We supply cryogenic cold heads to laboratories. Each one needs a helium compressor beside it that feeds it clean gas in a closed loop, and we want our own.

1. Volume: 300 a year.
2. Duty: at least 3 g/s of helium, returned at 8 bar and delivered at 20 bar absolute, day and night.
3. Gas connections, on the front: supply and return take self-sealing size 8 hoses (male half, 1-20 UNEF). Charging takes size 4 (male half, 5/8-18 UNF).
4. The cold head's motor draws 0.5 A at 230 V through a four-pole 14S socket, 7/8-20 UNEF, also on the front.
5. Site: 400 V, three phases, 50 Hz, fused at 16 A. Air of 15 to 38 °C. No cooling water.
6. Oil must not reach the cold head. At least 25,000 running hours between services that open the gas circuit, and such a service must not empty the machine of helium.
7. Space: 700 mm wide, 800 mm deep and 1,150 mm high, fixed front fittings included, flexible leads not.
8. Mass: 180 kg at most. One person rolls it on a level floor. It must stay put while running.
9. The gas circuit passes a 35 bar pressure test without taking a set.
10. Running with the hoses uncoupled must do no harm.
11. A 12 mm finger must not reach moving or live parts.
12. After a pressure or heat fault it stays off until someone restarts it. After a short mains failure it restarts by itself.
13. Factory cost: 7,000 euros at most.
14. The maker is a machining and sheet-metal shop. There is no money for forming tools for the cabinet, and its edge-finishing drum takes nothing over 300 mm.

# The design

**What the gas asks for**

1. **Oil-flooded compression.** Helium heats strongly when compressed. From 38 °C, a ratio of 2.5 gives 311 K × 2.5^0.4 = 449 K, or 176 °C, in a dry machine. That is too hot for winding varnish and seals in continuous duty. I inject oil into the compression pockets. It carries about 70% of the heat, and the gas should leave near 80 °C (estimate, to be tested). The price is that every trace of oil must come out again.

2. **A scroll of 67 cm³ a turn.** The last turn of the wrap's middle line is 222 mm long. With a mean pocket width of 5 mm, a height of 30 mm and two pockets, 222 × 5 × 30 × 2 = 67 cm³. At 2,900 rpm that is 3.2 L/s, or 4.1 g/s at 8 bar and 27 °C, so 3 g/s needs a volumetric efficiency of 73%. The motor gives 13.2 N m × 304 rad/s = 4.0 kW. The scrolls are cast iron. The crankshaft is 42CrMo4 with a hardened pin, in a roller bearing above and a ball bearing below, both stock sizes.

**Fitting a 4.8 kW heat source into a 700 mm bay**

3. **Two floors.** Cooler, fan and motor take 487 mm across the cabinet, and the capsule's foot takes 234 mm. Side by side they need 721 mm, over the 700 mm limit. One behind the other they need about 500 + 234 mm, plus 100 mm for the cable gland in front, against 800 mm. So the capsule, vessels and electrical box stand on the base pan, and cooler and fan stand on a deck at 480 mm.

4. **One coil for gas and oil.** Of its 64 tubes, 8 carry gas and 56 carry oil in three circuits, with a twisted tape in each oil tube. Two separate coolers would need a second pair of tube sheets for only eight tubes. The 280 half-height aluminium plates give 14.4 m². The gas tubes lie in the row that meets the fresh air first, and the oil flows mainly against the air. With an estimated 0.55 m³/s, the air warms by 4.8 / (0.55 × 1.15) = 7.6 K. The 420 mm fan runs in a 426 mm ring, which leaves at least 3 mm at the tips.

**Keeping oil out of the cold head**

5. **Two stages of cleaning.** A glass-fibre coalescer catches the mist and drains to the low side through a 0.4 mm jet. A 1.6 litre carbon bed then takes the vapour. The carbon vessel is the service item, so it has a self-sealing coupling at each end and lifts out on the left with the rest of the gas shut in.

6. **Welded vessels.** A bolted head on the 107.1 mm bore would have to hold 3.5 MPa × 9,009 mm² = 31.5 kN in the pressure test, and would add a large seal to a helium circuit. I weld the heads. The coalescer can then be changed only with its vessel.

**Pressure, jolts and hands**

7. **Walls.** All three vessels use 114.3 × 3.6 pipe, for a hoop stress of 3.5 × 107.1 / 7.2 = 52 MPa at the test. The flat 10 mm foot is worse: 1.24 × 3.5 × (53.55 / 10)² = 124 MPa, taken as freely supported, in P355 steel. The capsule is 170 × 8 tube with 5 mm left at its bored seats: 3.5 × 160 / 10 = 56 MPa. The parts shrunk into them add at most 0.16 / 160 × 210,000 = 210 MPa, which makes 266 MPa against a yield point of 355 MPa.

8. **Hoses off.** A spring valve from the high to the low side presses with 42 N on a 6 mm seat, so it opens at 42 / 28.3 = 1.5 MPa. That lies above the working difference of 12 bar. A relief valve at 29.6 bar backs it up.

9. **Soft mounting with stops.** The capsule floats 1 mm on four rubber grommets. After that, sleeves, washers and a stay at its top take the jolt. The suction and injection pipes make loops to follow it.

10. **Rolling and parking.** There are four twin-wheel castors rated at 80 kg. On a level floor each carries 160 / 4 = 40 kg on average. Where one hangs over a dip, two opposite corners carry about 80 kg each, so the rating has nothing in reserve. At the brief's 180 kg it would be 90 kg each, so castors rated above that must replace them. Two screw feet at the front reach the floor after 8 mm and lift the front castors.

11. **Faults and dips.** Phase monitor, pressure switches and thermostats lie in series with a relay that holds itself. After a trip it waits for the run button. Yet the timer also gives a start pulse when the supply returns, and nothing keeps the trip in memory without power, so the board must get a latching relay for it. A mains dip only restarts a 10 s timer. The motor's winding protector lies outside this chain and resets itself, so a delayed current relay must open the chain when the motor's current stops while the contactor is closed. Both rails in the electrical box are full, so a place for it must still be found.

**Making 300 a year without forming tools**

- Cabinet: laser-cut and folded sheet, 1.5 mm for covers and 3 mm for base and deck, on sawn angle posts. Every bend has an inside radius of one thickness, and where a cover's lip ends short of its edge, it gets reliefs. Meshes are punched on the turret. Blanks over 300 mm are brushed at the bench, which costs labour.
- Capsule: sand-cast scrolls, frame and bearing plate, turned and then milled or drilled. The shell's three seats are bored in one set-up once foot and bosses are welded on, so that those welds cannot pull them out of line.
- Vessels: sawn pipe and turned heads with 45° bevels. All three share one foot and one shell length.
- Cooler: pressed fins on bent copper hairpins, which are expanded into fins and tube sheets.
- Pipes: soft copper, bent to two diameters or more. Three that bear the capsule's kick or a spanner are steel.
- Valve bodies: brass bar, turned.
- Bought: fan motor, bearings, castors, couplings, gauges, switchgear, filter media.

**Order of assembly**

1. Weld and coat the frame.
2. Build the capsule, bolt it down through its grommets, then fit castors and feet.
3. Weld the separator, with the coalescer inside, and the surge vessel, and screw them down.
4. Fit the electrical box and the lines that run under the deck, then deck, stay and cooler.
5. Braze the remaining pipes under nitrogen. Only when the joints are cold, fit the valve inserts, seals and switches.
6. Fit the fan, the front panel with its wiring, and the carbon vessel.
7. Test for pressure with a plug in place of the relief valve, refit the valve, test for leaks, evacuate, fill 3.3 litres of oil at the top of the cooler's outlet header, and charge with helium.
8. Close all covers, then run.

**Check against the brief**

- 300 a year: to be tested; the processes are chosen for it.
- 3 g/s at 8 to 20 bar: to be tested; estimate 3.7 g/s.
- Hose, charging and cold head connections: met, all on the front, with 1-20 UNEF, 5/8-18 UNF and 7/8-20 UNEF threads.
- 16 A supply: 8.6 A estimated, to be tested.
- Air of 15 to 38 °C without water: to be tested, with a cold start at 15 °C. Oil should return at up to 56 °C, against a 65 °C trip.
- Oil-free gas and 25,000 hours: to be tested.
- Service without emptying the machine: met for the carbon vessel, which takes only its own gas along. Missed for the drain jet's filter and the separator: the gas must be let down first. Both must lift out together, with a self-sealing coupling in each line to the rest, and the relief valve and high-pressure switch must move to the capsule's side of these; room and pressure loss are to be worked out.
- Space: met, at 635 × 700 × 1,020 mm over screw heads and cable gland. The screw feet raise the front edge by up to 8 mm, so the lifting eyes may add up to 122 mm in height.
- Mass: to be tested; estimate 160 kg with oil.
- Rolling by one person, and staying put on the screw feet: to be tested. The castor brakes lie under the skirt and are not relied on.
- 35 bar test: to be tested.
- Hoses uncoupled: opening pressure met by calculation; long running to be tested.
- 12 mm finger: met for the fan and live parts. The mesh passes 9.9 mm and the slots over the lower side panels are 10 mm. Two 48 mm service holes do let fingers touch the hot sight glass and oil valve. Both need screwed covers, clear at the glass.
- Restart behaviour: missed after a winding fault until the current relay is in; also missed where the mains fails after a trip, until the latching relay is in; otherwise to be tested.
- 7,000 euros: not costed; parts and labour must be priced before release. Shared vessel parts, stock bearings and fan motor, and untooled sheet metal serve it.
- No forming tools for the cabinet: met.
- 300 mm drum: met by bench brushing.

Other trade-offs: changing the capsule means cutting four pipes, and the cabinet has no lifting eyes, so slings go under the base pan. Slung from below it can tip out, so its top must get four lifting eyes, any two carrying the 180 kg that the brief allows. The model below lacks all these changes; eyes, hole covers, castors, current relay, latching relay and separator couplings hold up its release. A torch can light the oil in the capsule's pipes, and the helium in them is under pressure even at rest, so they must be let down, drained and cut cold, then rejoined with sleeves brazed under nitrogen.

design.py (build123d, millimetres) builds the pieces and their assembly, and ends with product, the parts list, where each made piece names the folder of its shop programs. Its other words: bodies: what moves as one, the first standing still; joins: how the copies of a body hold; joints: a tree, each at 0 in the pose drawn; stops: copies that meet at the end of a range; loops: pins that close a linkage; springs: their two ends; order: each copy with the way it comes from, and how far; show: about six seconds of the product at work; yearly: how many are made in a year; spec: the ratings, loads, sizes and flows of such a product; drives: what moves each axis; harnesses: wires and cables with their ends, holds and runs, cut to length; fills: oil, gas, sand, potting or vacuum in a vessel, not drawn. Part 1 of 7:

FILE: design.py
"""Air-cooled helium compressor for a cryocooler: oil-flooded scroll capsule, finned cooler, separator and adsorber in a cabinet on castors."""

import math

from build123d import *


# ---- Cabinet
WIDTH, DEPTH, HEIGHT = 610, 600, 1020
SKIRT_Z = 40  # lower edge of the panels
SKIN, PLATE = 1.5, 3  # panels; base and deck. All bends have an inside radius of one thickness
BASE_Z, DECK_Z = 73, 480  # upper faces
SIDE_X, FRONT_Y = WIDTH / 2 - SKIN, -DEPTH / 2  # inside of the side panels; face of the front panel
POST, POST_WALL, POST_ROOT = 25, 5, 4  # base, deck and deck blocks are chamfered to clear the angle's root
POST_X, POST_Y, POST_TOP = SIDE_X - SKIN, DEPTH / 2 - 2 * SKIN, HEIGHT - SKIN  # the posts' outer corner
TRAY_X, TRAY_Y = POST_X - 2 * PLATE, POST_Y - 2 * PLATE  # half the flat of base and deck
RAIL = 25  # height of the deck's and the lid's flanges
WRAP_ROUND, TOP_LIP = 30, 18  # flanges of the panels
BLOCK, BLOCK_T = 20, 8  # deck blocks
BLOCK_X, BLOCK_Y = POST_X - POST_WALL - BLOCK / 2, POST_Y - POST_WALL - BLOCK / 2
SCREW_Y = 283
LOWER_SCREWS, BAND_SCREW, UPPER_SCREWS = (62, 423), 462, (505, 740, 975)  # heights
POST_SCREWS = (*LOWER_SCREWS, BAND_SCREW, *UPPER_SCREWS)
LID_SCREW_Y, LID_SCREW_Z = 120, 1005
LOWER_TOP = 445  # upper edge of the lower side panels; the fan draws air into the lower bay by the slot above it
GRILLE_Y, GRILLE_Z, GRILLE_W, GRILLE_H, GRILLE_RIM = -15, 738, 435, 425, 20
VENT_Y, VENT_Z, VENT_W, VENT_H, VENT_RIM = -120, 182, 245, 255, 12
PEEP_D, PEEP_Y, PEEP_Z = 48, (105, 200), 150  # holes before the sight glass and the oil valve
DIAMOND_LONG, DIAMOND_SHORT, STRAND = 30, 13, 2
COVER_DEPTH, SPACER_D, SPACER_WALL = 20, 10, 2  # the outlet cover stands proud on the left
CASTOR_X, CASTOR_Y = 235, 245
JACK_X, JACK_TRAVEL = 130, 15  # two levelling feet, wound down with a spanner under the front skirt, take the weight off the front castors
DECK_WINDOW = (-62, 110, 200, 262)  # x0, y0, x1, y1: way for pipes and for the lower bay's air
DECK_NOTCH = (-275, 258, -101)  # x0, y0, x1: way for the cooler's pipes
DECK_GAP, BRIDGE_LONG, BRIDGE_SCREWS, BRIDGE_SCREW_IN = 94, 270, (-125, -80, 80, 125), 15  # the capsule slides out to the rear once the bridge over this gap is off
DECK_GLAND = (175, -5)  # way of the fan cable
DECK_TIES = [(60, 20), (-18, 92)]  # the sensor loom hangs under the deck
TIE_SLOT, TIE_BAR = (3.5, 7), 5  # a cable tie goes through two slots, round the bar between them
PAD_X, PAD_W, PAD_H, PAD_T = 215, 110, 500, 10  # sound-damping foam behind the grille
CLEAR = {3: 3.4, 4: 4.5, 5: 5.5, 6: 6.6, 8: 9, 10: 11}  # clearance holes, ISO 273 medium
COARSE, RUN_OUT = {3: 0.5, 4: 0.7, 5: 0.8, 6: 1, 8: 1.25}, 3  # pitches, ISO 261; so many of core hole lie beyond a blind thread
CLINCH = {4: (5.4, 7.9, 2), 5: (6.4, 8.7, 2), 6: (8.7, 11, 4)}  # self-clinching nuts: hole, body, height
WASHER_6, WASHER_T = (12, 6.4), 1.6  # ISO 7089
SERRATED = {5: (10, 5.3, 0.6), 6: (11, 6.4, 0.7)}  # DIN 6798 A, pressed flat: it locks the screw, and earths what it holds through the paint
SEALING_RINGS, SEALING_T = {14: (18, 14.2), 22: (27, 22.2)}, 1.5  # soft copper, DIN 7603; G1/4 takes size 14

# ---- Front panel
MIDDLE_X, CONTROL_X, ROW_PITCH = -45, 215, 89
TOP_ROW, SECOND_ROW, THIRD_ROW, FUSE_Z, GLAND_Z = 430, 358, 282, 168, 106
SUPPLY_X, HIGH_GAUGE_X, LOW_GAUGE_X, RETURN_X = (MIDDLE_X + k * ROW_PITCH for k in (-2, -1, 1, 2))
SIZE_8 = dict(thread=25.4, pitch=1.27, out=26.5, nose=21, bore=10, hexagon=28.6, nut=30.2, back=25, tube=12, chamber=19, lift=7, keeper=(42, 56))  # self-sealing coupling size 8, 1-20 UNEF
SIZE_4 = dict(thread=15.88, pitch=1.411, out=19.5, nose=13, bore=4, hexagon=19, nut=19, back=22, tube=6, chamber=10, lift=4, keeper=(32, 46))  # size 4, 5/8-18 UNF
FACE_SEALS = {  # by tube: a coupling's back is an O-ring face seal, ISO 8434-3. Only its sleeve is brazed, and the coupling is screwed on cold
    12: dict(thread=20.64, pitch=1.588, ring=13, flange=18.8, neck=15.5, nut=24, grip=10),  # 13/16-16 UN
    6: dict(thread=14.29, pitch=1.411, ring=8, flange=12.7, neck=10, nut=17, grip=7),  # 9/16-18 UNF
}
FACE_CORD, FACE_GROOVE_W, FACE_GROOVE_DEEP, FACE_FLANGE_T, FACE_SLEEVE_LONG, COUPLING_HEX_T, COUPLING_RELIEF = 1.5, 2, 1.15, 4, 13, 9, 3
MOUTH_DEEP, THROAT_LONG, VALVE_HEAD, VALVE_WING = 8, 2, 3, 7  # a coupling's valve
KEEPER_T, KEEPER_LEG, KEEPER_SCREWS = 4, 34, [(-12, 24), (12, 24)]  # across and behind a gas coupling
KEEPER_TOP = DECK_Z - PLATE - TOP_ROW
GAUGE_CASE, GAUGE_BEZEL, GAUGE_DEEP, GAUGE_SWEEP = 62, 68, 28, 270
GAUGE_NUT, GAUGE_THREAD, GAUGE_WASHER = 3.5, 8, (9.5, 5.2)  # the stem's thread in its union; flat seal, EN 837-1
GAUGE_FULL, REST_BAR, SUPPLY_BAR, RETURN_BAR = 40, 16, 19, 7
G14, G14_PITCH, G14_CORE = 13.16, 1.337, 11.8  # pipe thread G1/4, ISO 228
METER_BEZEL, METER_BODY = 55, 48
BARREL, BARREL_HOLE, KEY_NOTCH_W, KEY_NOTCH_H = 22, 22.3, 3.2, 24.1  # control devices, their hole and its key notch, IEC 60947-5-1
SOCKET_THREAD = 22.23  # circular connector shell 14S, 7/8-20 UNEF
FUSE_THREAD, GLAND_THREAD, GLAND_HOLE = 16, 25, 16.3
SOCKET_FLAT, FUSE_FLAT, KEY_PLAY = 10.3, 7.2, 0.15  # from the axis to the flats of the D holes; play at flats and lug
MAINS_CORD, HEAD_CORD, CAPSULE_CABLE, SMALL_CABLE, LOOM_D = 14, 7, 9, 7, 9.2

# ---- Capsule
CAPSULE_X, CAPSULE_Y = 135, PEEP_Y[0]
SHELL_D, SHELL_WALL, SHELL_BORE, SEAT_D = 170, 8, 157, 160  # seamless tube, bored throughout; the seats are finished after welding
MOUNT_D, MOUNT_H, MOUNT_SQUARE, FOOT_T = 40, 40, 190, 5
MOUNT_NECK, MOUNT_LIP, MOUNT_LIP_H, MOUNT_BORE = 19, 26, 3, 13.5  # compressor grommets
FLOAT = 1  # the capsule moves so far on its rubber; then the stay at its top and the mounts' sleeves and washers take the jolt
MOUNT_SLEEVE, MOUNT_WASHER, MOUNT_BOLT = (12, 8.4, MOUNT_H + FOOT_T + MOUNT_LIP_H + FLOAT), (24, 8.4, 2), 65
LUG_W, STAY_T, STAY_W, STAY_REACH, STAY_PITCH = 30, 4, 28, 80, 60
SHELL_Z, SHELL_TOP = BASE_Z + MOUNT_H, 440
CAP_D, CAP_T, CAP_FLAT, CAP_CROWN, CAP_KNUCKLE, CAP_SKIRT = 163, 4, 48, 80, 16, 12  # spun heads: flat middle, inside radii
CAP_LAND = 2  # from a cap's turned shoulder to its knuckle
CAP_Z, LOWER_CAP_Z = SHELL_TOP + CAP_LAND, SHELL_Z - CAP_LAND
CAP_RING = CAP_D / 2 - CAP_T - CAP_KNUCKLE
CAP_SLOPE = math.asin((CAP_RING - CAP_FLAT / 2) / (CAP_CROWN - CAP_KNUCKLE))
CAP_RISE = CAP_CROWN - (CAP_CROWN - CAP_KNUCKLE) * math.cos(CAP_SLOPE)
SHRINK, STUB_FIT = 0.16, 0.03  # interference of the shrunk seats in the shell, and of the tubes in the fixed scroll
PRESS, LEAD_IN = 0.04, 1  # a pressed part begins 0.6 smaller, over this length
DISCHARGE_Z, SUMP_Z, SUMP_TUBE_R, TERMINAL_Z = 345, 138, 35, 350
SUMP_TUBE_DROP = 20  # the cooler's intake ends 18 over the shaft's pickup, which keeps 0.4 litres for the bearings
BOSS_D, BOSS_HOLE, BOSS_LONG, BOSS_SPIGOT, BOSS_BORE = 22, 18, 18, 4, 10.1
BAFFLE_R, BAFFLE_W, BAFFLE_Z, BAFFLE_H = 60, 44, 331, 32
GLASS_BOSS, GLASS_HOLE, GLASS_THREAD, GLASS_PITCH, GLASS_LONG = 30, 25, 22, 1.5, 16
GLASS_WINDOW, GLASS_WINDOW_Z = 15, (-3, 5)
TERMINAL_D, TERMINAL_T, PLUG_T, PLUG_NECK = 32, 3, 24, 38
TERMINAL_FLANGE, TERMINAL_HOLE, TERMINAL_BOSS, TERMINAL_SUNK = 37, 39, 44, 4  # its boss lies on a spot face, so far under the shell's outside
FENCE_W, FENCE_H, FENCE_T, FENCE_LIP, FENCE_SCREW = 60, 56, 2, 24, 44  # round the terminal; its cover keeps the plug on
FENCE_FACE = SHELL_D / 2 + TERMINAL_T + PLUG_T + 0.5
SUMP_MAGNET = (32, 18, 6)  # catches iron dust under the oil pickup
LOWER_PLATE_Z, LOWER_PLATE_T, LOWER_BEARING_Z = 168, 8, 170
PLATE_HUB, PLATE_HUB_Z, PLATE_BORE, PLATE_WINDOW, PLATE_WINDOW_R = 60, (-8, 21), 41, 25, 55
BALL_BEARING, ROLLER_BEARING = (20, 47, 14), (30, 62, 16)  # 6204 and NU206, ISO 15
STACK_Z, STACK_H, STATOR_D, STATOR_BORE, AIR_GAP = 210, 90, 159, 80, 0.4
SLOTS, SLOT_R, SLOT_W, SLOT_CORNER, END_TURNS = 24, (42, 60), (6, 10.5), 1.25, 26
WINDING_TOP = STACK_Z + STACK_H + END_TURNS
PROTECTOR_R, PROTECTOR_W, PROTECTOR_LONG, PROTECTOR_T = 53, 12, 24, 5
LINER_T, LINER_CUFF, WEDGE_T = 0.25, 2.5, 1  # slot insulation
BARS, BAR_R, BAR_W, BAR_PLAY = 19, (27, 38.5), (3, 6.5), 0.07  # wedge bars leave parallel teeth, 5.9 wide, at 1.8 T
BAR_ROOT_ROOM = 0.5  # under a bar in the core's slot; it takes up the scatter of stack and section, and the end rings' notches set the bars
END_RING_D, END_RING_SHEET, END_RING_LAYERS = (43, 2 * BAR_R[1]), 5, 2
END_RING_T = END_RING_LAYERS * END_RING_SHEET
ROTOR_SEAT, COLLAR_D, PIN_D, OIL_WAY = 28, 37, 25, 6
SHAFT_Z, PICKUP_Z, PICKUP_TUBE, PICKUP_D, PICKUP_IN = 162, 100, 12, 10, 12
OIL_HOLE, OIL_HOLE_Z, OIL_WELL = 1.2, 186.5, 28  # throws 0.1 litres a minute into the hub over the lower bearing; the wide bore under it primes it
LOWER_WEIGHT_T, LOWER_WEIGHT_R, LOWER_WEIGHT_HUB = 6, 34, 20
UPPER_WEIGHT_H, UPPER_WEIGHT_R, UPPER_WEIGHT_HUB, UPPER_WEIGHT_IN, WEIGHT_FILLET = 33, 39, 25, 23.5, 5.5
FRAME_Z, MAIN_BEARING_Z, FRAME_SEAT_Z, FRAME_TOP = 333, 341, 377, 407
COLLAR_Z = MAIN_BEARING_Z + ROLLER_BEARING[2]
PIN_Z, HUB_Z, ORBIT_Z = 369, 371, 397  # undersides of crank pin, scroll hub and scroll plate
ORBIT, BASE_CIRCLE, WRAP_H, FLANK_GAP = 5, 3, 30, 0.06  # 67 cm3 a turn; volume ratios 2.04 and 2.5 in the outer and inner pocket
END_FLOAT, TIP_GAP, THRUST_LAND_ID = 0.05, 0.03, 96  # with the orbiting plate's rim on the fixed scroll, both wraps' tips keep an oil-sealed gap; heat takes half of it
WRAP_T = math.pi * BASE_CIRCLE - ORBIT - FLANK_GAP
GROOVE_W = WRAP_T + 2 * (ORBIT + FLANK_GAP)
WRAP_START, WRAP_END, GROOVE_END, WRAP_TURN, INJECTION_ANGLE, VENT_ANGLE = 150, 855, 866, 60, 480, 420  # involute angles
ORBIT_PLATE_D, HUB_D, BUSH_D, BUSH_H, VENT_D = 122, 40, 28, 25, 1.5
RING_OD, RING_ID, RING_T, KEY_LONG, KEY_W, KEY_H = 106, 92, 6, 6, 8, 4.5
RING_Z = ORBIT_Z - RING_T - 0.1
FLANGE_D, FLANGE_T, SCROLL_D, SCROLL_TOP, SCROLL_EDGE, BOLT_R, NOTCH_D = SEAT_D - 0.4, 14, 128, 452, 2, 73, 14
DOWEL_D, DOWEL_LONG, DOWEL_DEEP, DOWEL_ANGLE, DOWEL_FIT = 5, 16, 9, 14, 0.01  # tight in the frame, free in the scroll
DOWEL_SLOT, DOWEL_SHRINK = 1, 0.03  # the second dowel stands in a radial slot; the frame's holes are reamed so far outward as the shell's grip draws them in
INLET_R, INLET_ANGLE, INLET_D, INLET_SEAT, INLET_FLOOR, INLET_Z = 48.5, 135, 18, 20, 410, 442
CHECK_LIFT, DISC_T, CHECK_BORE, CHECK_POCKET = 12, 2, 4.5, 1  # the check valve's spring stands in a bore of the disc and a pocket of the floor
CHECK_SPRING_Z = INLET_FLOOR - CHECK_POCKET
OUTLET_D, INJECTION_D, INJECTION_SEAT = 11, 5, 12
STUB_TOP, STUB_WALL, STUB_GROUND = 575, 4, 40  # inlet and injection tubes end in free air, 55 over the deck's bearers, where the torch gets all round them
FILL_ANGLE, FILL_D = 45, 8
SHAFT_SEAL, SHAFT_SEAL_Z = (ROLLER_BEARING[0], 27, 1.9), FRAME_Z + 2  # a split ring parts the back room from the shell's pressure

# ---- Vessels
VESSEL_D, VESSEL_WALL, VESSEL_LONG, VESSEL_FOOT, HEAD_T = 114.3, 3.6, 260, 10, 22  # pipe DN100
VESSEL_BORE = VESSEL_D - 2 * VESSEL_WALL
HEAD_SKIRT, ROOT_FACE = 12, 0.8  # all seams are bevelled at 45 degrees and welded through; a head's skirt makes its seam a butt of like walls
VESSEL_SHELL_LONG, BEVEL, ROOT_D = VESSEL_LONG - HEAD_SKIRT, VESSEL_WALL - ROOT_FACE, VESSEL_BORE + 2 * ROOT_FACE
VESSEL_Z = BASE_Z + VESSEL_FOOT
HEAD_Z = VESSEL_Z + VESSEL_LONG
HEAD_TOP = HEAD_Z + HEAD_T
EAR_R, EAR_ANGLE, EAR_HOLE, PORT_R = 74, -45, 7, 38
SEPARATOR, SURGE, ADSORBER = (-210, 140), (MIDDLE_X, 140), (SUPPLY_X, -135)
SOCKET, BRAZE_PLAY, WELD_PLAY = 10, 0.1, 0.1  # depth and play of brazing sockets; play of welded spigots
SEPARATOR_PORTS = {"bypass": (0, 12), "unloader": (45, 6), "gauge": (180, 6), "outlet": (270, 12)}  # angle, spigot
SURGE_PORTS = {"unloader": (135, 6), "bypass": (180, 8), "drain": (225, 12), "gauge": (270, 6), "return": (315, 12)}
DRAIN_ANGLE, SWITCH_ANGLE = 315, 45
SAFETY_ANGLES, SAFETY_R, SAFETY_THREAD, SAFETY_FEED, SAFETY_FEED_R = (225, 135), 20, 12, 8, 15  # relief valve and high-pressure switch; they open ahead of the element
HEAD_STUB_H, HEAD_STUB, BYPASS_STUB, SMALL_STUB, GAUGE_STUB = 15, (16, 12, 12), (12, 8, 8), (10, 6, 6), (8, 6, 3)  # outside, spigot, tube
DIP_D, DIP_WALL, DIP_Z, DIP_TOP = 20, 2.5, VESSEL_Z + 8, HEAD_TOP + HEAD_STUB_H  # the surge vessel's outlet
ELEMENT_OD, ELEMENT_ID, ELEMENT_H, HEAD_SPIGOT, ROD_LONG, ROD_IN = 62, 40, 180, 3, 210, 9
GASKET_T, GASKET_FITTED = 3, 2
SLEEVE_ID, SLEEVE_T, SLEEVE_H = ELEMENT_OD + 0.2, 1, ELEMENT_H + 2 * GASKET_FITTED
SLEEVE_HOLE, SLEEVE_COLUMNS, SLEEVE_ROWS, SLEEVE_PITCH, SLEEVE_FIELD_Z = 10, 12, 8, 17, 75  # its blind top screens the outlet from the wet fibre
ADSORBER_INLET_Z, PLENUM_H, SCREEN_T, FELT_T, CARBON_H, BED_SPRING_D = 100, 30, 1.5, 10, 180, 50
VALVE_RUN_Z, VALVE_LONG = 400, 64
SUPPLY_RUN_Z = DECK_Z - PLATE - (SUMP_Z - BASE_Z)  # it hangs on a pillar like those under the oil pipes
BYPASS_H, BYPASS_SEAT_Z, BYPASS_CAP_H, BYPASS_PLUG, POPPET_H, BYPASS_LIFT = 52, 6, 8, 10, 12, 3
BYPASS_FLATS, BYPASS_PORT_Z, BYPASS_SOCKET, BYPASS_BAR = 28, 26, 5, 15  # the valve opens at this difference
STRAINER, STRAINER_Z, STRAINER_D, STRAINER_LONG, ORIFICE_LONG = (-50, 245), 185, 42, 130, 34
OIL_CHECK_Z, OIL_CHECK_D, OIL_CHECK_LONG = STRAINER_Z + STRAINER_LONG + ORIFICE_LONG - 2 * SOCKET, 19, 70
GAS_CHECK_D, GAS_CHECK_LONG, GAS_CHECK_SPIGOT = 22, 126, 40  # the union nut slides back on its long spigot
OIL_ORIFICE, DRAIN_ORIFICE = 2.1, 0.4  # 3.9 litres of oil a minute at 3.3 bar; 0.18 litres at 12 bar
TUBE_WALL = {3: 0.8, 6: 0.8, 8: 0.8, 10: 0.8, 12: 0.9, 16: 1.2}  # copper; bends have a radius of two diameters
STEEL_PIPES = {"Hot gas pipe": 0.9, "Hot oil pipe": 0.9, "Oil fill pipe": 2}  # their walls; they bear the capsule's kick at the start, or a spanner

# ---- Cooler and fan
TUBE_D, TUBE_PITCH, TUBES, ROWS = 10, 32, 16, 4
GAS_PASSES = [(0, 7, 0)]  # row, first and last tube; in air of 30 C the gas leaves at 34 C
OIL_PASSES = [  # three circuits against the air, with a turbulator in each tube; the oil leaves 13 to 18 K over the air, and loses 2.3 bar
    [(3, 0, 5), (2, 5, 0), (1, 0, 5)],
    [(3, 6, 7), (2, 7, 6), (1, 6, 7), (0, 8, 15), (1, 15, 10)],
    [(3, 8, 15), (2, 15, 8), (1, 8, 9)],
]
TAPE_W, TAPE_T, TAPE_LONG, TAPE_TAB = 8.2, 0.4, 465, 8
ROW_STEP = TUBE_PITCH * math.cos(math.radians(30))
FAN_Z, COIL_X = 750, -222
GAS_ROW_X, COIL_H = COIL_X + (ROWS - 1) * ROW_STEP / 2, TUBES * TUBE_PITCH
COIL_Z = FAN_Z - COIL_H / 2
FINS, FIN_PITCH, FIN_T, FIN_W = 20, 3.2, 0.2, 111
PACKS, PACK_LONG = 7, FINS * FIN_PITCH  # along the tubes; two tiers of half-height plates
FINNED = PACKS * PACK_LONG
SHEET_W, SHEET_LIP, SHEET_TOP = 148, 24, 1012  # tube sheets
SHEET_Y = FINNED / 2 + SKIN
CASING_SCREW_Y, CASING_SCREW_DZ, COIL_SCREW_DX = SHEET_Y + 13, (-220, 0, 220), 42
TUBE_END_Y, TUBE_LAP = 240, 8
HEADER_D, HEADER_WALL, HEADER_Y, HEADER_END = 22, 1.5, 280, 22  # a header runs on so far past its nipples
HEADER_SPIGOT, HEADER_COLLAR, NIPPLE_D, NIPPLE_LONG = 8, 5, 12, 42
OUTLET_LIP_X, COVER_X = COIL_X - SHEET_W / 2, -SIDE_X - COVER_DEPTH
AIR_BAFFLE_LONG, AIR_BAFFLE_FOOT, AIR_BAFFLE_GAP = 486, 20, 1  # baffles and seals keep the warm air from running back to the fan
COIL_SEAL_LONG, COIL_SEAL_W, COIL_SEAL_T = 446, 35, 20
SHROUD_X, VENTURI_D, VENTURI_LONG = -80, 426, 60
FAN_D, BLADES, BLADE_PITCH, BLADE_ROOT, BLADE_TAB = 420, 5, 26, 55, 24
RIVETS = (70, 100, 130)  # radii
SPIDER_X, SHOULDER_X = -22, 1  # the spider's upstream face; the motor shaft's shoulder
PEDESTAL_LONG, PEDESTAL_W, PEDESTAL_FOOT, PEDESTAL_SEAT = 120, 150, 29, 38
PEDESTAL_OFFSET = 8  # the motor stands so far upstream of its middle
SOLE_LONG, SOLE_PITCH = 80, 50
BEARER_W, BEARER_H, BEARER_THREAD = 12, 40, 11  # two bars across the deck keep its own frequency clear of the fan's 22.5 Hz
PEDESTAL_Z = DECK_Z + BEARER_H
SOLE_X = (SOLE_LONG - PEDESTAL_LONG) / 2
PEDESTAL_TIE = (30, 148)  # of the fan cable, on the front cheek
GUARD_R, GUARD_HUB, GUARD_WIRE, GUARD_ROD, GUARD_PITCH, GUARD_EYE_R = 220, 122, 2, 4, 10, 240  # its middle is open, 5 clear of the motor's end shield
TUBE_HOLE, EXPANDED = 10.2, 0.1  # in fins and tube sheets; the tubes slide in loose, and are then expanded to this grip
RISER_X, SUCTION_TOP, SUCTION_LOOP_Y, INJECTION_TOP, LOOP_RISE = -108, 560, 230, 540, 75  # the loops follow the capsule to its stops at under 50 MPa
SADDLE_LONG, SADDLE_W, SADDLE_TOP, SADDLE_THREAD, THERMOSTAT_PITCH = 35, 20, 15, 6, 24

# ---- Electrical box
BOX_X, BOX_Y, BOX_Z = (155, 272), (-296, -25), (85, 453)
BOX_LIP = 18
BOX_FEET = [(180, -265), (235, -185), (180, -50), (235, -50)]
BOX_SCREW_Y = (-255, -50)
REAR_GLAND_X, CAPSULE_GLAND_Z, FAN_GLAND_Z = 240, 268, 350
SENSOR_GLAND, HEAD_GLAND = (-42, 232), (-262, 185)  # y and z in the back wall
RAILS = [(-134, 365, 190), (-190, 155, 70)]  # y, z, length
RAIL_H, RAIL_END = 7.5, 15
BOARD_Y, BOARD_Z, BOARD_W, BOARD_H, BOARD_T, BOARD_CORNER, STANDOFF = -145, 258, 170, 80, 1.6, 2, 10
LAMPS, LAMP_U, LAMP_V, LAMP_PITCH = 6, 52, 21, 4  # on the board: one for each link of the safety chain
WINDOW_AT = (BOARD_Y + LAMP_U, BOARD_Z + LAMP_V - (LAMPS - 1) * LAMP_PITCH / 2)
WINDOW_W, WINDOW_H, PANE_LAP, PANE_T = 50, 60, 10, 1
EARTH_Y, EARTH_Z = -262, 135  # stud of the mains cord's earth core
STRAP_XS, STRAP_Y, STRAP_Z = (85, 45), -235, 120  # earth straps join the box and the front panel to the base pan
FOOT_STUD, PAN_STUD = (106, 231), (65, -55)  # a third bridges the capsule's rubber mounts: radius and angle on the foot; x and y on the pan
TRANSFORMER, CORE_W, CORE_H, CORE_STACK, TRANSFORMER_FOOT = (-88, 158), 96, 80, 52, 2  # core EI 96
TRANSFORMER_REACH, TRANSFORMER_CAGE = 42, 75  # its terminal strips: from the middle, and over the wall
MOUNT_SIDE, MOUNT_BRIDGE = 19, 5  # adhesive tie mounts
TAB_LONG = 9  # flat tabs 6.3 x 0.8, IEC 61210

# ---- Pipe clips. They keep every line's own frequency above the capsule's 48 Hz
PILLAR_FLATS, PILLAR_THREAD = 12, 12
STAND, STAND_WALL, STAND_EDGE, STRAINER_CLIP_Z = 40, 5, 8, 235  # the strainer's angle; its screw lies so far from the leg's edge
STAND_H = STRAINER_CLIP_Z + 12 - BASE_Z
CLIP_SIZES = {3: (11, 2, 250), 12: (13.5, 6, 289), STRAINER_D: (30, 12, 305)}  # by pipe: from its axis to the screw, straight rubber on the lower leg, rubber round the loop
CLIP_W = 12  # width of the steel band
CLIP_T = 0.8  # thickness of the band
CLIP_LINER = 1.5  # thickness of the rubber under the band
CLIP_BEND = 1.5  # inner radius of the upper leg's bend
CLIP_HOLE = 5.3  # screw hole
CLIP_END = 6  # from the screw to the legs' end
CLIP_WIDE = 14.4  # width over the rubber
CLIP_TAB = 2 * CLIP_T + 0.2

# ---- Shaft circlip, DIN 471
CIRCLIP_T = 1.2  # ring thickness
CIRCLIP_LUG = 4  # height of the lugs, across the ring
CIRCLIP_B = 2.6  # ring's width opposite the gap
CIRCLIP_HOLE = 2  # plier holes
CIRCLIP_WIDE = 4  # width of a lug, along the ring
CIRCLIP_GROOVE = 19  # groove diameter
CIRCLIP_GAP = 3.6  # gap between the lugs, fitted

# ---- Bore circlip, DIN 472
BORECLIP_T = 1.75  # ring thickness
BORECLIP_LUG = 6.4  # height of the lugs, across the ring
BORECLIP_B = 4.4  # ring's width opposite the gap
BORECLIP_HOLE = 2.5  # plier holes
BORECLIP_GROOVE = 49.5  # groove diameter
BORECLIP_GAP = 7.3  # gap between the lugs, fitted

CASTOR_D = 50  # wheel diameter
CASTOR_W = 16  # width of each tread
CASTOR_H = 70  # total height, floor to plate top
CASTOR_PL = 60  # plate length
CASTOR_PW = 60  # plate width
CASTOR_PT = 2  # plate thickness
CASTOR_HX = 48  # bolt holes apart, along the plate's length
CASTOR_HY = 48  # bolt holes apart, along its width
CASTOR_HOLE = 6.2  # bolt hole
CASTOR_OFF = 18  # axle behind the swivel axis
CASTOR_HUB = 18  # room between the fork's legs
CASTOR_AXLE = 6  # axle bolt
CASTOR_T = 2  # fork sheet thickness
CASTOR_RACE = 40  # diameter of the swivel bearing
CASTOR_RH = 8  # height of the swivel bearing
CASTOR_PEDAL, CASTOR_PEDAL_W, CASTOR_PEDAL_TURN = 50, 22, 20  # brake pedal: reach from the axle, tread, degrees to lock

# ---- Levelling foot
JACK_M, JACK_PITCH, JACK_STUD = 10, 1.5, 50  # thread, and its length above the hexagon
JACK_D, JACK_RIM, JACK_PAD = 50, 4, 3  # base: diameter, height of its rim, rubber pad
JACK_H = 27  # from the pad's underside to the hexagon's top
JACK_AF, JACK_HEX = 13, 6  # hexagon for the spanner
JACK_BALL, JACK_BALL_Z = 14, -14  # ball joint
JACK_NUT, JACK_LOCK = (17, 30), (16, 5)  # flats and height: long nut under the pan, DIN 6334; lock nut, ISO 4035
JACK_Z = BASE_Z - PLATE - JACK_NUT[1] - JACK_LOCK[1]  # the hexagon's top, wound up for rolling

# ---- Fan motor, IEC 60072 frame 63
MOTOR_H = 63  # shaft height
MOTOR_A = 100  # foot holes' spacing across the shaft
MOTOR_B = 80  # foot holes' spacing along the shaft
MOTOR_C = 40  # shaft's shoulder to the first foot holes
MOTOR_K = 7  # foot holes
MOTOR_HA = 8  # foot thickness
MOTOR_D = 11  # shaft diameter
MOTOR_E = 23  # shaft length from its shoulder
MOTOR_F = 4  # key width
MOTOR_GA = 12.5  # shaft's underside to the key's top
MOTOR_KEY = 16  # key length
MOTOR_TAP = 4  # centre thread in the shaft's end
MOTOR_AC = 122  # housing diameter over the fins
MOTOR_LB = 190  # length behind the shaft's shoulder
MOTOR_AD = 104  # axis to the top of the terminal box
MOTOR_BOX = 80  # terminal box width and length

UP = (Align.CENTER, Align.CENTER, Align.MIN)
DOWN = (Align.CENTER, Align.CENTER, Align.MAX)
CORNERS = [(1, -1), (1, 1), (-1, 1), (-1, -1)]
RIGHT, LEFT, REAR, FRONT, ABOVE, BELOW = (1, 0, 0), (-1, 0, 0), (0, 1, 0), (0, -1, 0), (0, 0, 1), (0, 0, -1)


# ======================================================================== Places and pipe runs
def polar(r, angle, about=(0, 0)):
    return about[0] + r * math.cos(math.radians(angle)), about[1] + r * math.sin(math.radians(angle))


def involute(angle, aside=0.0):
    """A point of the scroll's middle line, or so far outside it."""
    turn, string = math.radians(angle + WRAP_TURN), BASE_CIRCLE * math.radians(angle) + aside
    return BASE_CIRCLE * math.cos(turn) + string * math.sin(turn), BASE_CIRCLE * math.sin(turn) - string * math.cos(turn)


def coil_tube(row, k):
    """x and z of a cooler tube, counted from below; row 0 meets the air first."""
    return GAS_ROW_X - row * ROW_STEP, COIL_Z + TUBE_PITCH * (0.25 + 0.5 * (row % 2) + k)


def circuit(passes):
    """Row and number of each tube, in the direction of flow."""
    return [(row, k) for row, start, end in passes for k in (range(start, end + 1) if end > start else range(start, end - 1, -1))]


def clip_rise(d):
    """From the face that a clip is screwed to, to its pipe's axis."""
    return d / 2 + CLIP_LINER + CLIP_T


CAPSULE = (CAPSULE_X, CAPSULE_Y)
INLET, INJECTION = polar(INLET_R, INLET_ANGLE), involute(INJECTION_ANGLE)
INLET_AT, INJECTION_AT, OUTLET_AT = ((CAPSULE_X + x, CAPSULE_Y + y) for x, y in (INLET, INJECTION, involute(WRAP_START)))
MOUNTS = [(CAPSULE_X + i * MOUNT_SQUARE / 2, CAPSULE_Y + j * MOUNT_SQUARE / 2) for i, j in CORNERS]
CASTORS = [(i * CASTOR_X, j * CASTOR_Y) for i, j in CORNERS]
JACKS = [(i * JACK_X, -CASTOR_Y) for i in (1, -1)]
CASTOR_BOLTS = [(x + i * CASTOR_HX / 2, y + j * CASTOR_HY / 2) for x, y in CASTORS for i, j in CORNERS]
VESSEL_BOLTS = [polar(way * EAR_R, EAR_ANGLE, vessel) for vessel in (SEPARATOR, SURGE, ADSORBER) for way in (1, -1)]
BLOCKS = [(i * BLOCK_X, j * BLOCK_Y) for i, j in CORNERS]
BRIDGE_BOLTS = [(CAPSULE_X + x, TRAY_Y - BRIDGE_SCREW_IN) for x in BRIDGE_SCREWS]
STAY_HOLES = [(STAY_REACH, j * STAY_PITCH / 2) for j in (-1, 1)]
STAY_BOLTS = [(CAPSULE_X + x, CAPSULE_Y + y) for x, y in STAY_HOLES]
PIPE_Y = POST_Y - PLATE - clip_rise(12)  # the plane of the cooler's gas pipes
COIL_BOLTS = [(COIL_X + i * COIL_SCREW_DX, j * CASING_SCREW_Y) for i, j in CORNERS]
PEDESTAL_X, PEDESTAL_WEB = SHOULDER_X + MOTOR_C + MOTOR_B / 2 - PEDESTAL_OFFSET, PEDESTAL_LONG / 2 + 2 * PLATE
PEDESTAL_BOLTS = [(SOLE_X + i * SOLE_PITCH / 2, j * (PEDESTAL_W / 2 + 15)) for i, j in CORNERS]
DECK_BOLTS = [(PEDESTAL_X + x, y) for x, y in PEDESTAL_BOLTS]
BEARER_XS, BEARER_YS = (sorted(set(axis)) for axis in zip(*DECK_BOLTS))
MOTOR_BOLTS = [(i * MOTOR_B / 2 + PEDESTAL_OFFSET, j * MOTOR_A / 2) for i, j in CORNERS]
GUARD_EYES = [polar(GUARD_EYE_R, 45 + 90 * k) for k in range(4)]
LOWER_HOLES = [(j * SCREW_Y, z) for j in (-1, 1) for z in LOWER_SCREWS]
UPPER_HOLES = [(j * SCREW_Y, z) for j in (-1, 1) for z in UPPER_SCREWS] + [(j * LID_SCREW_Y, LID_SCREW_Z) for j in (-1, 1)]
BOARD_HOLES = [(i * (BOARD_W / 2 - 5), j * (BOARD_H / 2 - 5)) for i in (-1, 0, 1) for j in (-1, 1)]
RAIL_SCREWS = [(y + j * (long / 2 - RAIL_END), z) for y, z, long in RAILS for j in (-1, 1)]
TRANSFORMER_HOLES = [(i * 40, j * 38) for i, j in CORNERS]
TRANSFORMER_SCREWS = [(TRANSFORMER[0] + u, TRANSFORMER[1] + v) for u, v in TRANSFORMER_HOLES]
BOX_SCREWS = [(y, z) for y in BOX_SCREW_Y for z in (BOX_Z[0] + 11, BOX_Z[1] - 11)]
HIGH = {name: polar(PORT_R, angle, SEPARATOR) for name, (angle, _) in SEPARATOR_PORTS.items()} | {"drain": polar(PORT_R, DRAIN_ANGLE, SEPARATOR)}
LOW = {name: polar(PORT_R, angle, SURGE) for name, (angle, _) in SURGE_PORTS.items()}
VALVE_X = (SEPARATOR[0] + SURGE[0]) / 2
ELBOW_X = VALVE_X - VALVE_LONG / 2 + SOCKET
IN_HEAD, HEAD_MID, STUB_NECK = HEAD_TOP - SOCKET, HEAD_Z + HEAD_T / 2, HEAD_STUB_H - SOCKET
IN_STUB, ON_STUB = HEAD_TOP + STUB_NECK, HEAD_TOP + HEAD_STUB_H
PANEL_BACK = FRONT_Y + SKIN
KEEPER_BOLTS = [(x + across, PANEL_BACK + behind) for x in (SUPPLY_X, RETURN_X) for across, behind in KEEPER_SCREWS]
IN_SLEEVE = FACE_SLEEVE_LONG - SOCKET  # a pipe ends so far behind its coupling
IN_COUPLING = PANEL_BACK + SIZE_8["back"] + IN_SLEEVE
IN_GAUGE = FRONT_Y + GAUGE_DEEP + 18
IN_BOSS = CAPSULE_Y + SHELL_D / 2 + BOSS_LONG - SOCKET
ON_TUBE = TUBE_END_Y - TUBE_LAP
UNION_X, UNION_Y, UNION_LONG = HIGH_GAUGE_X, ADSORBER[1] + 39, 61  # the adsorber's inlet coupling
FILL_END = (CAPSULE_X + 130, PEEP_Y[1], PEEP_Z)
GAS_CIRCUIT, OIL_CIRCUITS = circuit(GAS_PASSES), [circuit(passes) for passes in OIL_PASSES]
HEADERS = {"Inlet header": [tubes[0] for tubes in OIL_CIRCUITS], "Outlet header": sorted(tubes[-1] for tubes in OIL_CIRCUITS)}  # their tubes, from below
(_, GAS_IN_Z), (_, GAS_OUT_Z) = coil_tube(*GAS_CIRCUIT[0]), coil_tube(*GAS_CIRCUIT[-1])
(OIL_IN_X, OIL_IN_Z), (OIL_OUT_X, OIL_OUT_Z) = (coil_tube(*tubes[0]) for tubes in HEADERS.values())
IN_HEADER = HEADER_END + HEADER_COLLAR - SOCKET  # a pipe ends so far under the lower nipple

PIPES = {  # outside diameter and the corners of the middle line, in the direction of flow
    "Return pipe": (12, [(RETURN_X, IN_COUPLING + GAS_CHECK_LONG - SOCKET, TOP_ROW), (RETURN_X, -60, TOP_ROW), (LOW["return"][0], -60, TOP_ROW), (*LOW["return"], TOP_ROW), (*LOW["return"], IN_STUB)]),
    "Suction pipe": (16, [(*SURGE, DIP_TOP - SOCKET), (*SURGE, SUCTION_TOP), (SURGE[0], SUCTION_LOOP_Y, SUCTION_TOP), (INLET_AT[0], SUCTION_LOOP_Y, SUCTION_TOP + LOOP_RISE), (*INLET_AT, SUCTION_TOP + LOOP_RISE), (*INLET_AT, STUB_TOP - SOCKET)]),
    "Hot gas pipe": (12, [(CAPSULE_X, IN_BOSS, DISCHARGE_Z), (CAPSULE_X, PIPE_Y, DISCHARGE_Z), (RISER_X, PIPE_Y, DISCHARGE_Z), (RISER_X, PIPE_Y, GAS_IN_Z), (GAS_ROW_X, PIPE_Y, GAS_IN_Z), (GAS_ROW_X, ON_TUBE, GAS_IN_Z)]),
    "Cool gas pipe": (12, [(GAS_ROW_X, ON_TUBE, GAS_OUT_Z), (GAS_ROW_X, PIPE_Y, GAS_OUT_Z), (SEPARATOR[0], TUBE_END_Y, HEAD_MID), (*polar(VESSEL_D / 2 + STUB_NECK, 90, SEPARATOR), HEAD_MID)]),
    "Transfer pipe": (12, [(*HIGH["outlet"], IN_STUB), (*HIGH["outlet"], SUPPLY_RUN_Z), (UNION_X, 60, SUPPLY_RUN_Z), (UNION_X, -220, SUPPLY_RUN_Z), (UNION_X, -220, ADSORBER_INLET_Z), (UNION_X, UNION_Y - UNION_LONG - IN_SLEEVE, ADSORBER_INLET_Z)]),
    "Adsorber inlet pipe": (12, [(UNION_X, UNION_Y + SIZE_8["back"] + IN_SLEEVE, ADSORBER_INLET_Z), (UNION_X, -8, ADSORBER_INLET_Z), (SUPPLY_X, -8, ADSORBER_INLET_Z), (SUPPLY_X, ADSORBER[1] + VESSEL_D / 2 + BOSS_LONG - SOCKET, ADSORBER_INLET_Z)]),
    "Supply pipe": (12, [(*ADSORBER, IN_HEAD), (*ADSORBER, TOP_ROW), (SUPPLY_X, IN_COUPLING, TOP_ROW)]),
    "Hot oil pipe": (12, [(CAPSULE_X, IN_BOSS, SUMP_Z), (CAPSULE_X, HEADER_Y, SUMP_Z), (OIL_IN_X, HEADER_Y, SUMP_Z), (OIL_IN_X, HEADER_Y, OIL_IN_Z - IN_HEADER)]),
    "Cool oil pipe": (12, [(OIL_OUT_X, HEADER_Y, OIL_OUT_Z - IN_HEADER), (OIL_OUT_X, HEADER_Y, HEAD_Z), (OIL_OUT_X, STRAINER[1], SUMP_Z), (*STRAINER, SUMP_Z), (*STRAINER, STRAINER_Z + SOCKET)]),
    "Injection pipe": (8, [(*STRAINER, OIL_CHECK_Z + OIL_CHECK_LONG - SOCKET), (*STRAINER, INJECTION_TOP), (INJECTION_AT[0], STRAINER[1], INJECTION_TOP + LOOP_RISE), (*INJECTION_AT, INJECTION_TOP + LOOP_RISE), (*INJECTION_AT, STUB_TOP - SOCKET)]),
    "Bypass pipe": (8, [(*polar(BYPASS_FLATS / 2 - BYPASS_SOCKET, 0, HIGH["bypass"]), ON_STUB + BYPASS_PORT_Z), (*LOW["bypass"], ON_STUB + BYPASS_PORT_Z), (*LOW["bypass"], IN_STUB)]),
    "Drain pipe": (6, [(*HIGH["drain"], VESSEL_Z + 3), (*HIGH["drain"], ON_STUB + BYPASS_PORT_Z), (*polar(BYPASS_FLATS / 2 - BYPASS_SOCKET, 180, LOW["drain"]), ON_STUB + BYPASS_PORT_Z)]),
    "Valve elbow": (6, [(*HIGH["unloader"], IN_STUB), (*HIGH["unloader"], VALVE_RUN_Z), (ELBOW_X, HIGH["unloader"][1], VALVE_RUN_Z)]),
    "Charge pipe": (6, [(MIDDLE_X, PANEL_BACK + SIZE_4["back"] + IN_SLEEVE, THIRD_ROW), (MIDDLE_X, 20, THIRD_ROW), (MIDDLE_X, 20, HEAD_MID), (MIDDLE_X, SURGE[1] - VESSEL_D / 2 - STUB_NECK, HEAD_MID)]),
    "High gauge line": (3, [(*HIGH["gauge"], IN_STUB), (*HIGH["gauge"], TOP_ROW), (HIGH["gauge"][0], 50, TOP_ROW), (HIGH_GAUGE_X, 50, TOP_ROW), (HIGH_GAUGE_X, IN_GAUGE, TOP_ROW)]),
    "Low gauge line": (3, [(*LOW["gauge"], IN_STUB), (*LOW["gauge"], TOP_ROW), (MIDDLE_X, -130, TOP_ROW), (LOW_GAUGE_X, -130, TOP_ROW), (LOW_GAUGE_X, IN_GAUGE, TOP_ROW)]),
    "Oil fill pipe": (FILL_D, [FILL_END, (CAPSULE_X + (PEEP_Y[1] - CAPSULE_Y) / math.tan(math.radians(FILL_ANGLE)), PEEP_Y[1], PEEP_Z), (*polar(SEAT_D / 2 + 0.3, FILL_ANGLE, CAPSULE), PEEP_Z)]),
    "Sump tube": (10, [(CAPSULE_X, CAPSULE_Y + SUMP_TUBE_R, SUMP_Z - SUMP_TUBE_DROP), (CAPSULE_X, CAPSULE_Y + SUMP_TUBE_R + SUMP_TUBE_DROP, SUMP_Z), (CAPSULE_X, IN_BOSS - 4, SUMP_Z)]),
}
CLIPS = {  # the pipe's diameter and a point of its axis, the normal of the seat, and the side that the screw lies on
    "hot oil": (12, (-100, HEADER_Y, SUMP_Z), ABOVE, FRONT),
    "cool oil": (12, (-170, STRAINER[1], SUMP_Z), ABOVE, FRONT),
    "union": (12, (UNION_X, -184, ADSORBER_INLET_Z), ABOVE, RIGHT),
    "transfer": (12, (UNION_X, -150, SUPPLY_RUN_Z), BELOW, RIGHT),
    "riser": (12, (RISER_X, PIPE_Y, DECK_Z + 13), FRONT, RIGHT),
    "high gauge": (3, (HIGH_GAUGE_X, 0, TOP_ROW), BELOW, LEFT),
    "low gauge": (3, (MIDDLE_X, -90, TOP_ROW), BELOW, LEFT),
    "strainer": (STRAINER_D, (*STRAINER, STRAINER_CLIP_Z), LEFT, FRONT),
}
CLIP_SCREWS = {name: (x + aside[0] * CLIP_SIZES[d][0], y + aside[1] * CLIP_SIZES[d][0]) for name, (d, (x, y, _), _, aside) in CLIPS.items()}
BASE_CLIPS, DECK_CLIPS = ([name for name, (_, _, normal, _) in CLIPS.items() if normal == way] for way in (ABOVE, BELOW))
PILLAR_H, SHORT_PILLAR_H, HANGER_H = SUMP_Z - BASE_Z - clip_rise(12), ADSORBER_INLET_Z - BASE_Z - clip_rise(12), DECK_Z - PLATE - TOP_ROW - clip_rise(3)
RISER_STUD = (CLIP_SCREWS["riser"][0], CLIPS["riser"][1][2] - DECK_Z)  # x, and the height over the deck


# ======================================================================== Features that many pieces share
def facing(point, normal):
    """The plane through a point whose z is the normal; on an upright face its y points up."""
    normal = Vector(normal)
    return Plane(point, x_dir=Vector(0, 0, 1).cross(normal) if abs(normal.Z) < 0.5 else (1, 0, 0), z_dir=normal)


def flange(start, out, up, length, height, t):
    """A 90 degree bend and its leg. start: middle of the flat's edge, on the inside face; height: measured outside."""
    with BuildSketch(Plane(start, x_dir=out, z_dir=Vector(out).cross(Vector(up)))) as section:
        with BuildLine():
            RadiusArc((0, 0), (t, t), -t)
            Polyline((t, t), (t, height - t), (2 * t, height - t), (2 * t, t))
            RadiusArc((2 * t, t), (0, -t), 2 * t)
            Line((0, -t), (0, 0))
        make_face()
    extrude(section.sketch, amount=length / 2, both=True)


def turned(*points, mode=Mode.ADD):
    """Revolves an outline of (diameter, z) about z."""
    with BuildSketch(Plane.XZ) as outline:
        Polygon(*[(d / 2, z) for d, z in points], align=None)
    revolve(outline.sketch, Axis.Z, mode=mode)


def disc(d, z0, z1, places=((0, 0),), plane=Plane.XY, mode=Mode.ADD):
    """Cylinders square to the plane, from z0 to z1."""
    with BuildSketch(plane.offset(z0)) as circles:
        with Locations(*places):
            Circle(d / 2)
    extrude(circles.sketch, amount=z1 - z0, dir=plane.z_dir, mode=mode)


def bore(d, z0, z1, places=((0, 0),), plane=Plane.XY):
    disc(d, z0, z1, places, plane, Mode.SUBTRACT)


def hexagon(flats, z0, z1, mode=Mode.ADD):
    with BuildSketch(Plane.XY.offset(z0)) as outline:
        RegularPolygon(flats / 2, 6, major_radius=False)
    extrude(outline.sketch, amount=z1 - z0, mode=mode)


def slab(u0, v0, u1, v1, z0, z1, r=0, plane=Plane.XY, mode=Mode.ADD):
    """A rectangle in the plane, with corners of radius r, from z0 to z1."""
    with BuildSketch(plane.offset(z0)) as outline:
        with Locations(((u0 + u1) / 2, (v0 + v1) / 2)):
            Rectangle(abs(u1 - u0), abs(v1 - v0))
        if r:
            fillet(outline.vertices(), r)
    extrude(outline.sketch, amount=z1 - z0, dir=plane.z_dir, mode=mode)


def pad(w, h, z0, z1, at=(0, 0), r=0, plane=Plane.XY, mode=Mode.ADD):
    slab(at[0] - w / 2, at[1] - h / 2, at[0] + w / 2, at[1] + h / 2, z0, z1, r, plane, mode)


def window(w, h, z0, z1, at=(0, 0), r=0, plane=Plane.XY):
    pad(w, h, z0, z1, at, r, plane, Mode.SUBTRACT)


def tie_slots(z0, z1, places, plane=Plane.XY):
    """The bundle runs along the plane's y."""
    with BuildSketch(plane.offset(z0)) as slots:
        with Locations(*places), GridLocations(TIE_BAR + TIE_SLOT[0], 0, 2, 1):
            SlotOverall(*reversed(TIE_SLOT), rotation=90)
    extrude(slots.sketch, amount=z1 - z0, dir=plane.z_dir, mode=Mode.SUBTRACT)


def blind_thread(d, mouth, deep, places=((0, 0),)):
    """A tapped hole from z = mouth, downward if deep is negative, and its core hole beyond the thread."""
    pitch = COARSE[d]
    bore(d, mouth, mouth + deep, places)
    bore(d - pitch, mouth, mouth + deep + math.copysign(RUN_OUT * pitch, deep), places)


def ring_groove(d0, d1, z0, z1):
    turned((d0, z0), (d1, z0), (d1, z1), (d0, z1), mode=Mode.SUBTRACT)


def lead_in(d, z, way=1):
    """The outline of a pressed end at z, which grows to d upward, or downward if way is -1."""
    return [(d - 0.6, z), (d, z + way * LEAD_IN)]


def circle_of(r, count, start=0):
    return [polar(r, start + k * 360 / count) for k in range(count)]


def sleeve(outside, inside, long):
    with BuildPart() as part:
        Cylinder(outside / 2, long, align=UP)
        if inside:
            Hole(inside / 2)
    return part.part

def bent_tube(d, corners, radius, wall=None):
    """Tube along straights and bends, with its origin at the first end."""
    points = [Vector(p) - Vector(corners[0]) for p in corners]
    with BuildPart() as tube:
        with BuildLine() as path:
            last = points[0]
            for before, corner, after in zip(points, points[1:], points[2:]):
                come, go = (corner - before).normalized(), (after - corner).normalized()
                back = radius * math.tan(math.radians(come.get_angle(go)) / 2)
                if (corner - come * back - last).length > 0.001:
                    Line(last, corner - come * back)
                last = corner + go * back
                TangentArc(corner - come * back, last, tangent=come)
            Line(last, points[-1])
        with BuildSketch(Plane(points[0], z_dir=points[1])):
            Circle(d / 2)
            Circle(d / 2 - (wall or TUBE_WALL[d]), mode=Mode.SUBTRACT)
        sweep(path=path.wire())
    return tube.part


def bend_radius(d):
    return max(2 * d, 10)


def pipe(name):
    d, corners = PIPES[name]
    return bent_tube(d, corners, bend_radius(d), STEEL_PIPES.get(name))


# ======================================================================== Frame and covers
def make_base_pan():
    with BuildPart() as pan:
        Box(2 * TRAY_X, 2 * TRAY_Y, PLATE, align=DOWN)
        chamfer(pan.edges().filter_by(Axis.Z), POST_ROOT)
        for way in (-1, 1):
            flange((way * TRAY_X, 0, -PLATE), (way, 0, 0), (0, 0, -1), 2 * (POST_Y - POST), BASE_Z - SKIRT_Z, PLATE)
            flange((0, way * TRAY_Y, -PLATE), (0, way, 0), (0, 0, -1), 2 * (POST_X - POST), BASE_Z - SKIRT_Z, PLATE)
        bore(CLINCH[6][0], -PLATE, 0, CASTOR_BOLTS + VESSEL_BOLTS)
        bore(CLEAR[6], -PLATE, 0, BOX_FEET)
        bore(CLEAR[8], -PLATE, 0, MOUNTS)
        bore(CLEAR[JACK_M], -PLATE, 0, JACKS)
        bore(CLEAR[5], -PLATE, 0, [CLIP_SCREWS[name] for name in BASE_CLIPS])
        bore(5, -PLATE, 0, [*[(x, STRAP_Y) for x in STRAP_XS], PAN_STUD])
    return pan.part


def make_right_hand_post():
    """Front right and rear left; the origin is the foot of the outer corner."""
    with BuildPart() as post:
        with BuildSketch():
            Polygon((0, 0), (0, POST), (-POST_WALL, POST), (-POST_WALL, POST_WALL), (-POST, POST_WALL), (-POST, 0), align=None)
        extrude(amount=POST_TOP - SKIRT_Z)
        bore(5, -POST_WALL, 0, [(POST_Y - SCREW_Y, z - SKIRT_Z) for z in POST_SCREWS], Plane.YZ)  # M5
    return post.part


def make_left_hand_post():
    with BuildPart() as post:
        add(make_right_hand_post())
        mirror(about=Plane.XZ, mode=Mode.REPLACE)
    return post.part


def make_deck_block():
    with BuildPart() as block:
        Box(BLOCK, BLOCK, BLOCK_T, align=DOWN)
        chamfer(block.edges().filter_by(Axis.Z).group_by(Axis.X)[-1].sort_by(Axis.Y)[-1], POST_ROOT)
        Hole(6 / 2)  # M6
    return block.part


def make_deck():
    notch_left, notch_front, notch_right = DECK_NOTCH
    gap_left, gap_right, end = CAPSULE_X - DECK_GAP / 2, CAPSULE_X + DECK_GAP / 2, POST_X - POST - 1
    with BuildPart() as deck:
        Box(2 * TRAY_X, 2 * TRAY_Y, PLATE, align=DOWN)
        chamfer(deck.edges().filter_by(Axis.Z), POST_ROOT)
        for way in (-1, 1):  # the rails that show between the side panels
            flange((way * TRAY_X, 0, -PLATE), (way, 0, 0), (0, 0, -1), 2 * (POST_Y - POST - 1), RAIL, PLATE)
        flange((0, -TRAY_Y, 0), (0, -1, 0), (0, 0, 1), 2 * end, RAIL, PLATE)
        for x0, x1 in ((notch_right, gap_left), (gap_right, end)):
            flange(((x0 + x1) / 2, TRAY_Y, 0), (0, 1, 0), (0, 0, 1), x1 - x0, RAIL, PLATE)
        slab(gap_left, DECK_WINDOW[1], gap_right, DEPTH, -PLATE, 0, mode=Mode.SUBTRACT)
        slab(notch_left, notch_front, notch_right, DEPTH, -PLATE, 0, 5, mode=Mode.SUBTRACT)
        slab(*DECK_WINDOW, -PLATE, 0, 12, mode=Mode.SUBTRACT)
        bore(80, -PLATE, 0, [CAPSULE])  # clears the capsule's crown
        bore(CLEAR[6], -PLATE, 0, BLOCKS + COIL_BOLTS + BRIDGE_BOLTS)
        bore(CLINCH[6][0], -PLATE, 0, STAY_BOLTS)
        bore(CLEAR[5] + 0.5, -PLATE, 0, KEEPER_BOLTS)
        bore(CLEAR[5], -PLATE, 0, [CLIP_SCREWS[name] for name in DECK_CLIPS])
        bore(5, -POST_Y, PLATE - POST_Y, [RISER_STUD], Plane.XZ)
        bore(GLAND_HOLE, -PLATE, 0, [DECK_GLAND])
        tie_slots(-PLATE, 0, DECK_TIES)
    return deck.part


def make_deck_bearer():
    with BuildPart() as bearer:
        Box(BEARER_W, 2 * TRAY_Y, BEARER_H, align=UP)
        blind_thread(6, BEARER_H, -BEARER_THREAD, [(0, y) for y in BEARER_YS])
    return bearer.part


def make_deck_bridge():
    """An angle under the deck's rear edge, along z; the origin is the middle of its outer corner"""
    with BuildPart() as bridge:
        with BuildSketch():
            Polygon((0, 0), (0, POST), (-POST_WALL, POST), (-POST_WALL, POST_WALL), (-POST, POST_WALL), (-POST, 0), align=None)
        extrude(amount=BRIDGE_LONG / 2, both=True)
        bore(6, -POST_WALL, 0, [(BRIDGE_SCREW_IN, z) for z in BRIDGE_SCREWS], Plane.YZ)  # M6
    return bridge.part


def end_panel():
    """The face lies on y = 0 and looks toward -y; z is the height over the floor."""
    half, top = SIDE_X - 2 * SKIN, POST_TOP - 2 * SKIN
    lip = POST_X - POST - 2 * SKIN
    slab(-half, SKIRT_Z, half, POST_TOP, -SKIN, 0, plane=Plane.XZ)
    slab(-lip, top, lip, POST_TOP, -SKIN, 0, plane=Plane.XZ, mode=Mode.SUBTRACT)
    for way in (-1, 1):
        slab(way * lip, top - SKIN, way * (lip + SKIN), POST_TOP, -SKIN, 0, plane=Plane.XZ, mode=Mode.SUBTRACT)  # bend relief
        flange((way * half, SKIN, (SKIRT_Z + POST_TOP) / 2), (way, 0, 0), (0, 1, 0), POST_TOP - SKIRT_Z, WRAP_ROUND, SKIN)
    flange((0, SKIN, top), (0, 0, 1), (0, 1, 0), 2 * lip, TOP_LIP, SKIN)
    bore(CLEAR[5] + 0.5, -SIDE_X, SIDE_X, [(DEPTH / 2 - SCREW_Y, z) for z in POST_SCREWS], Plane.YZ)
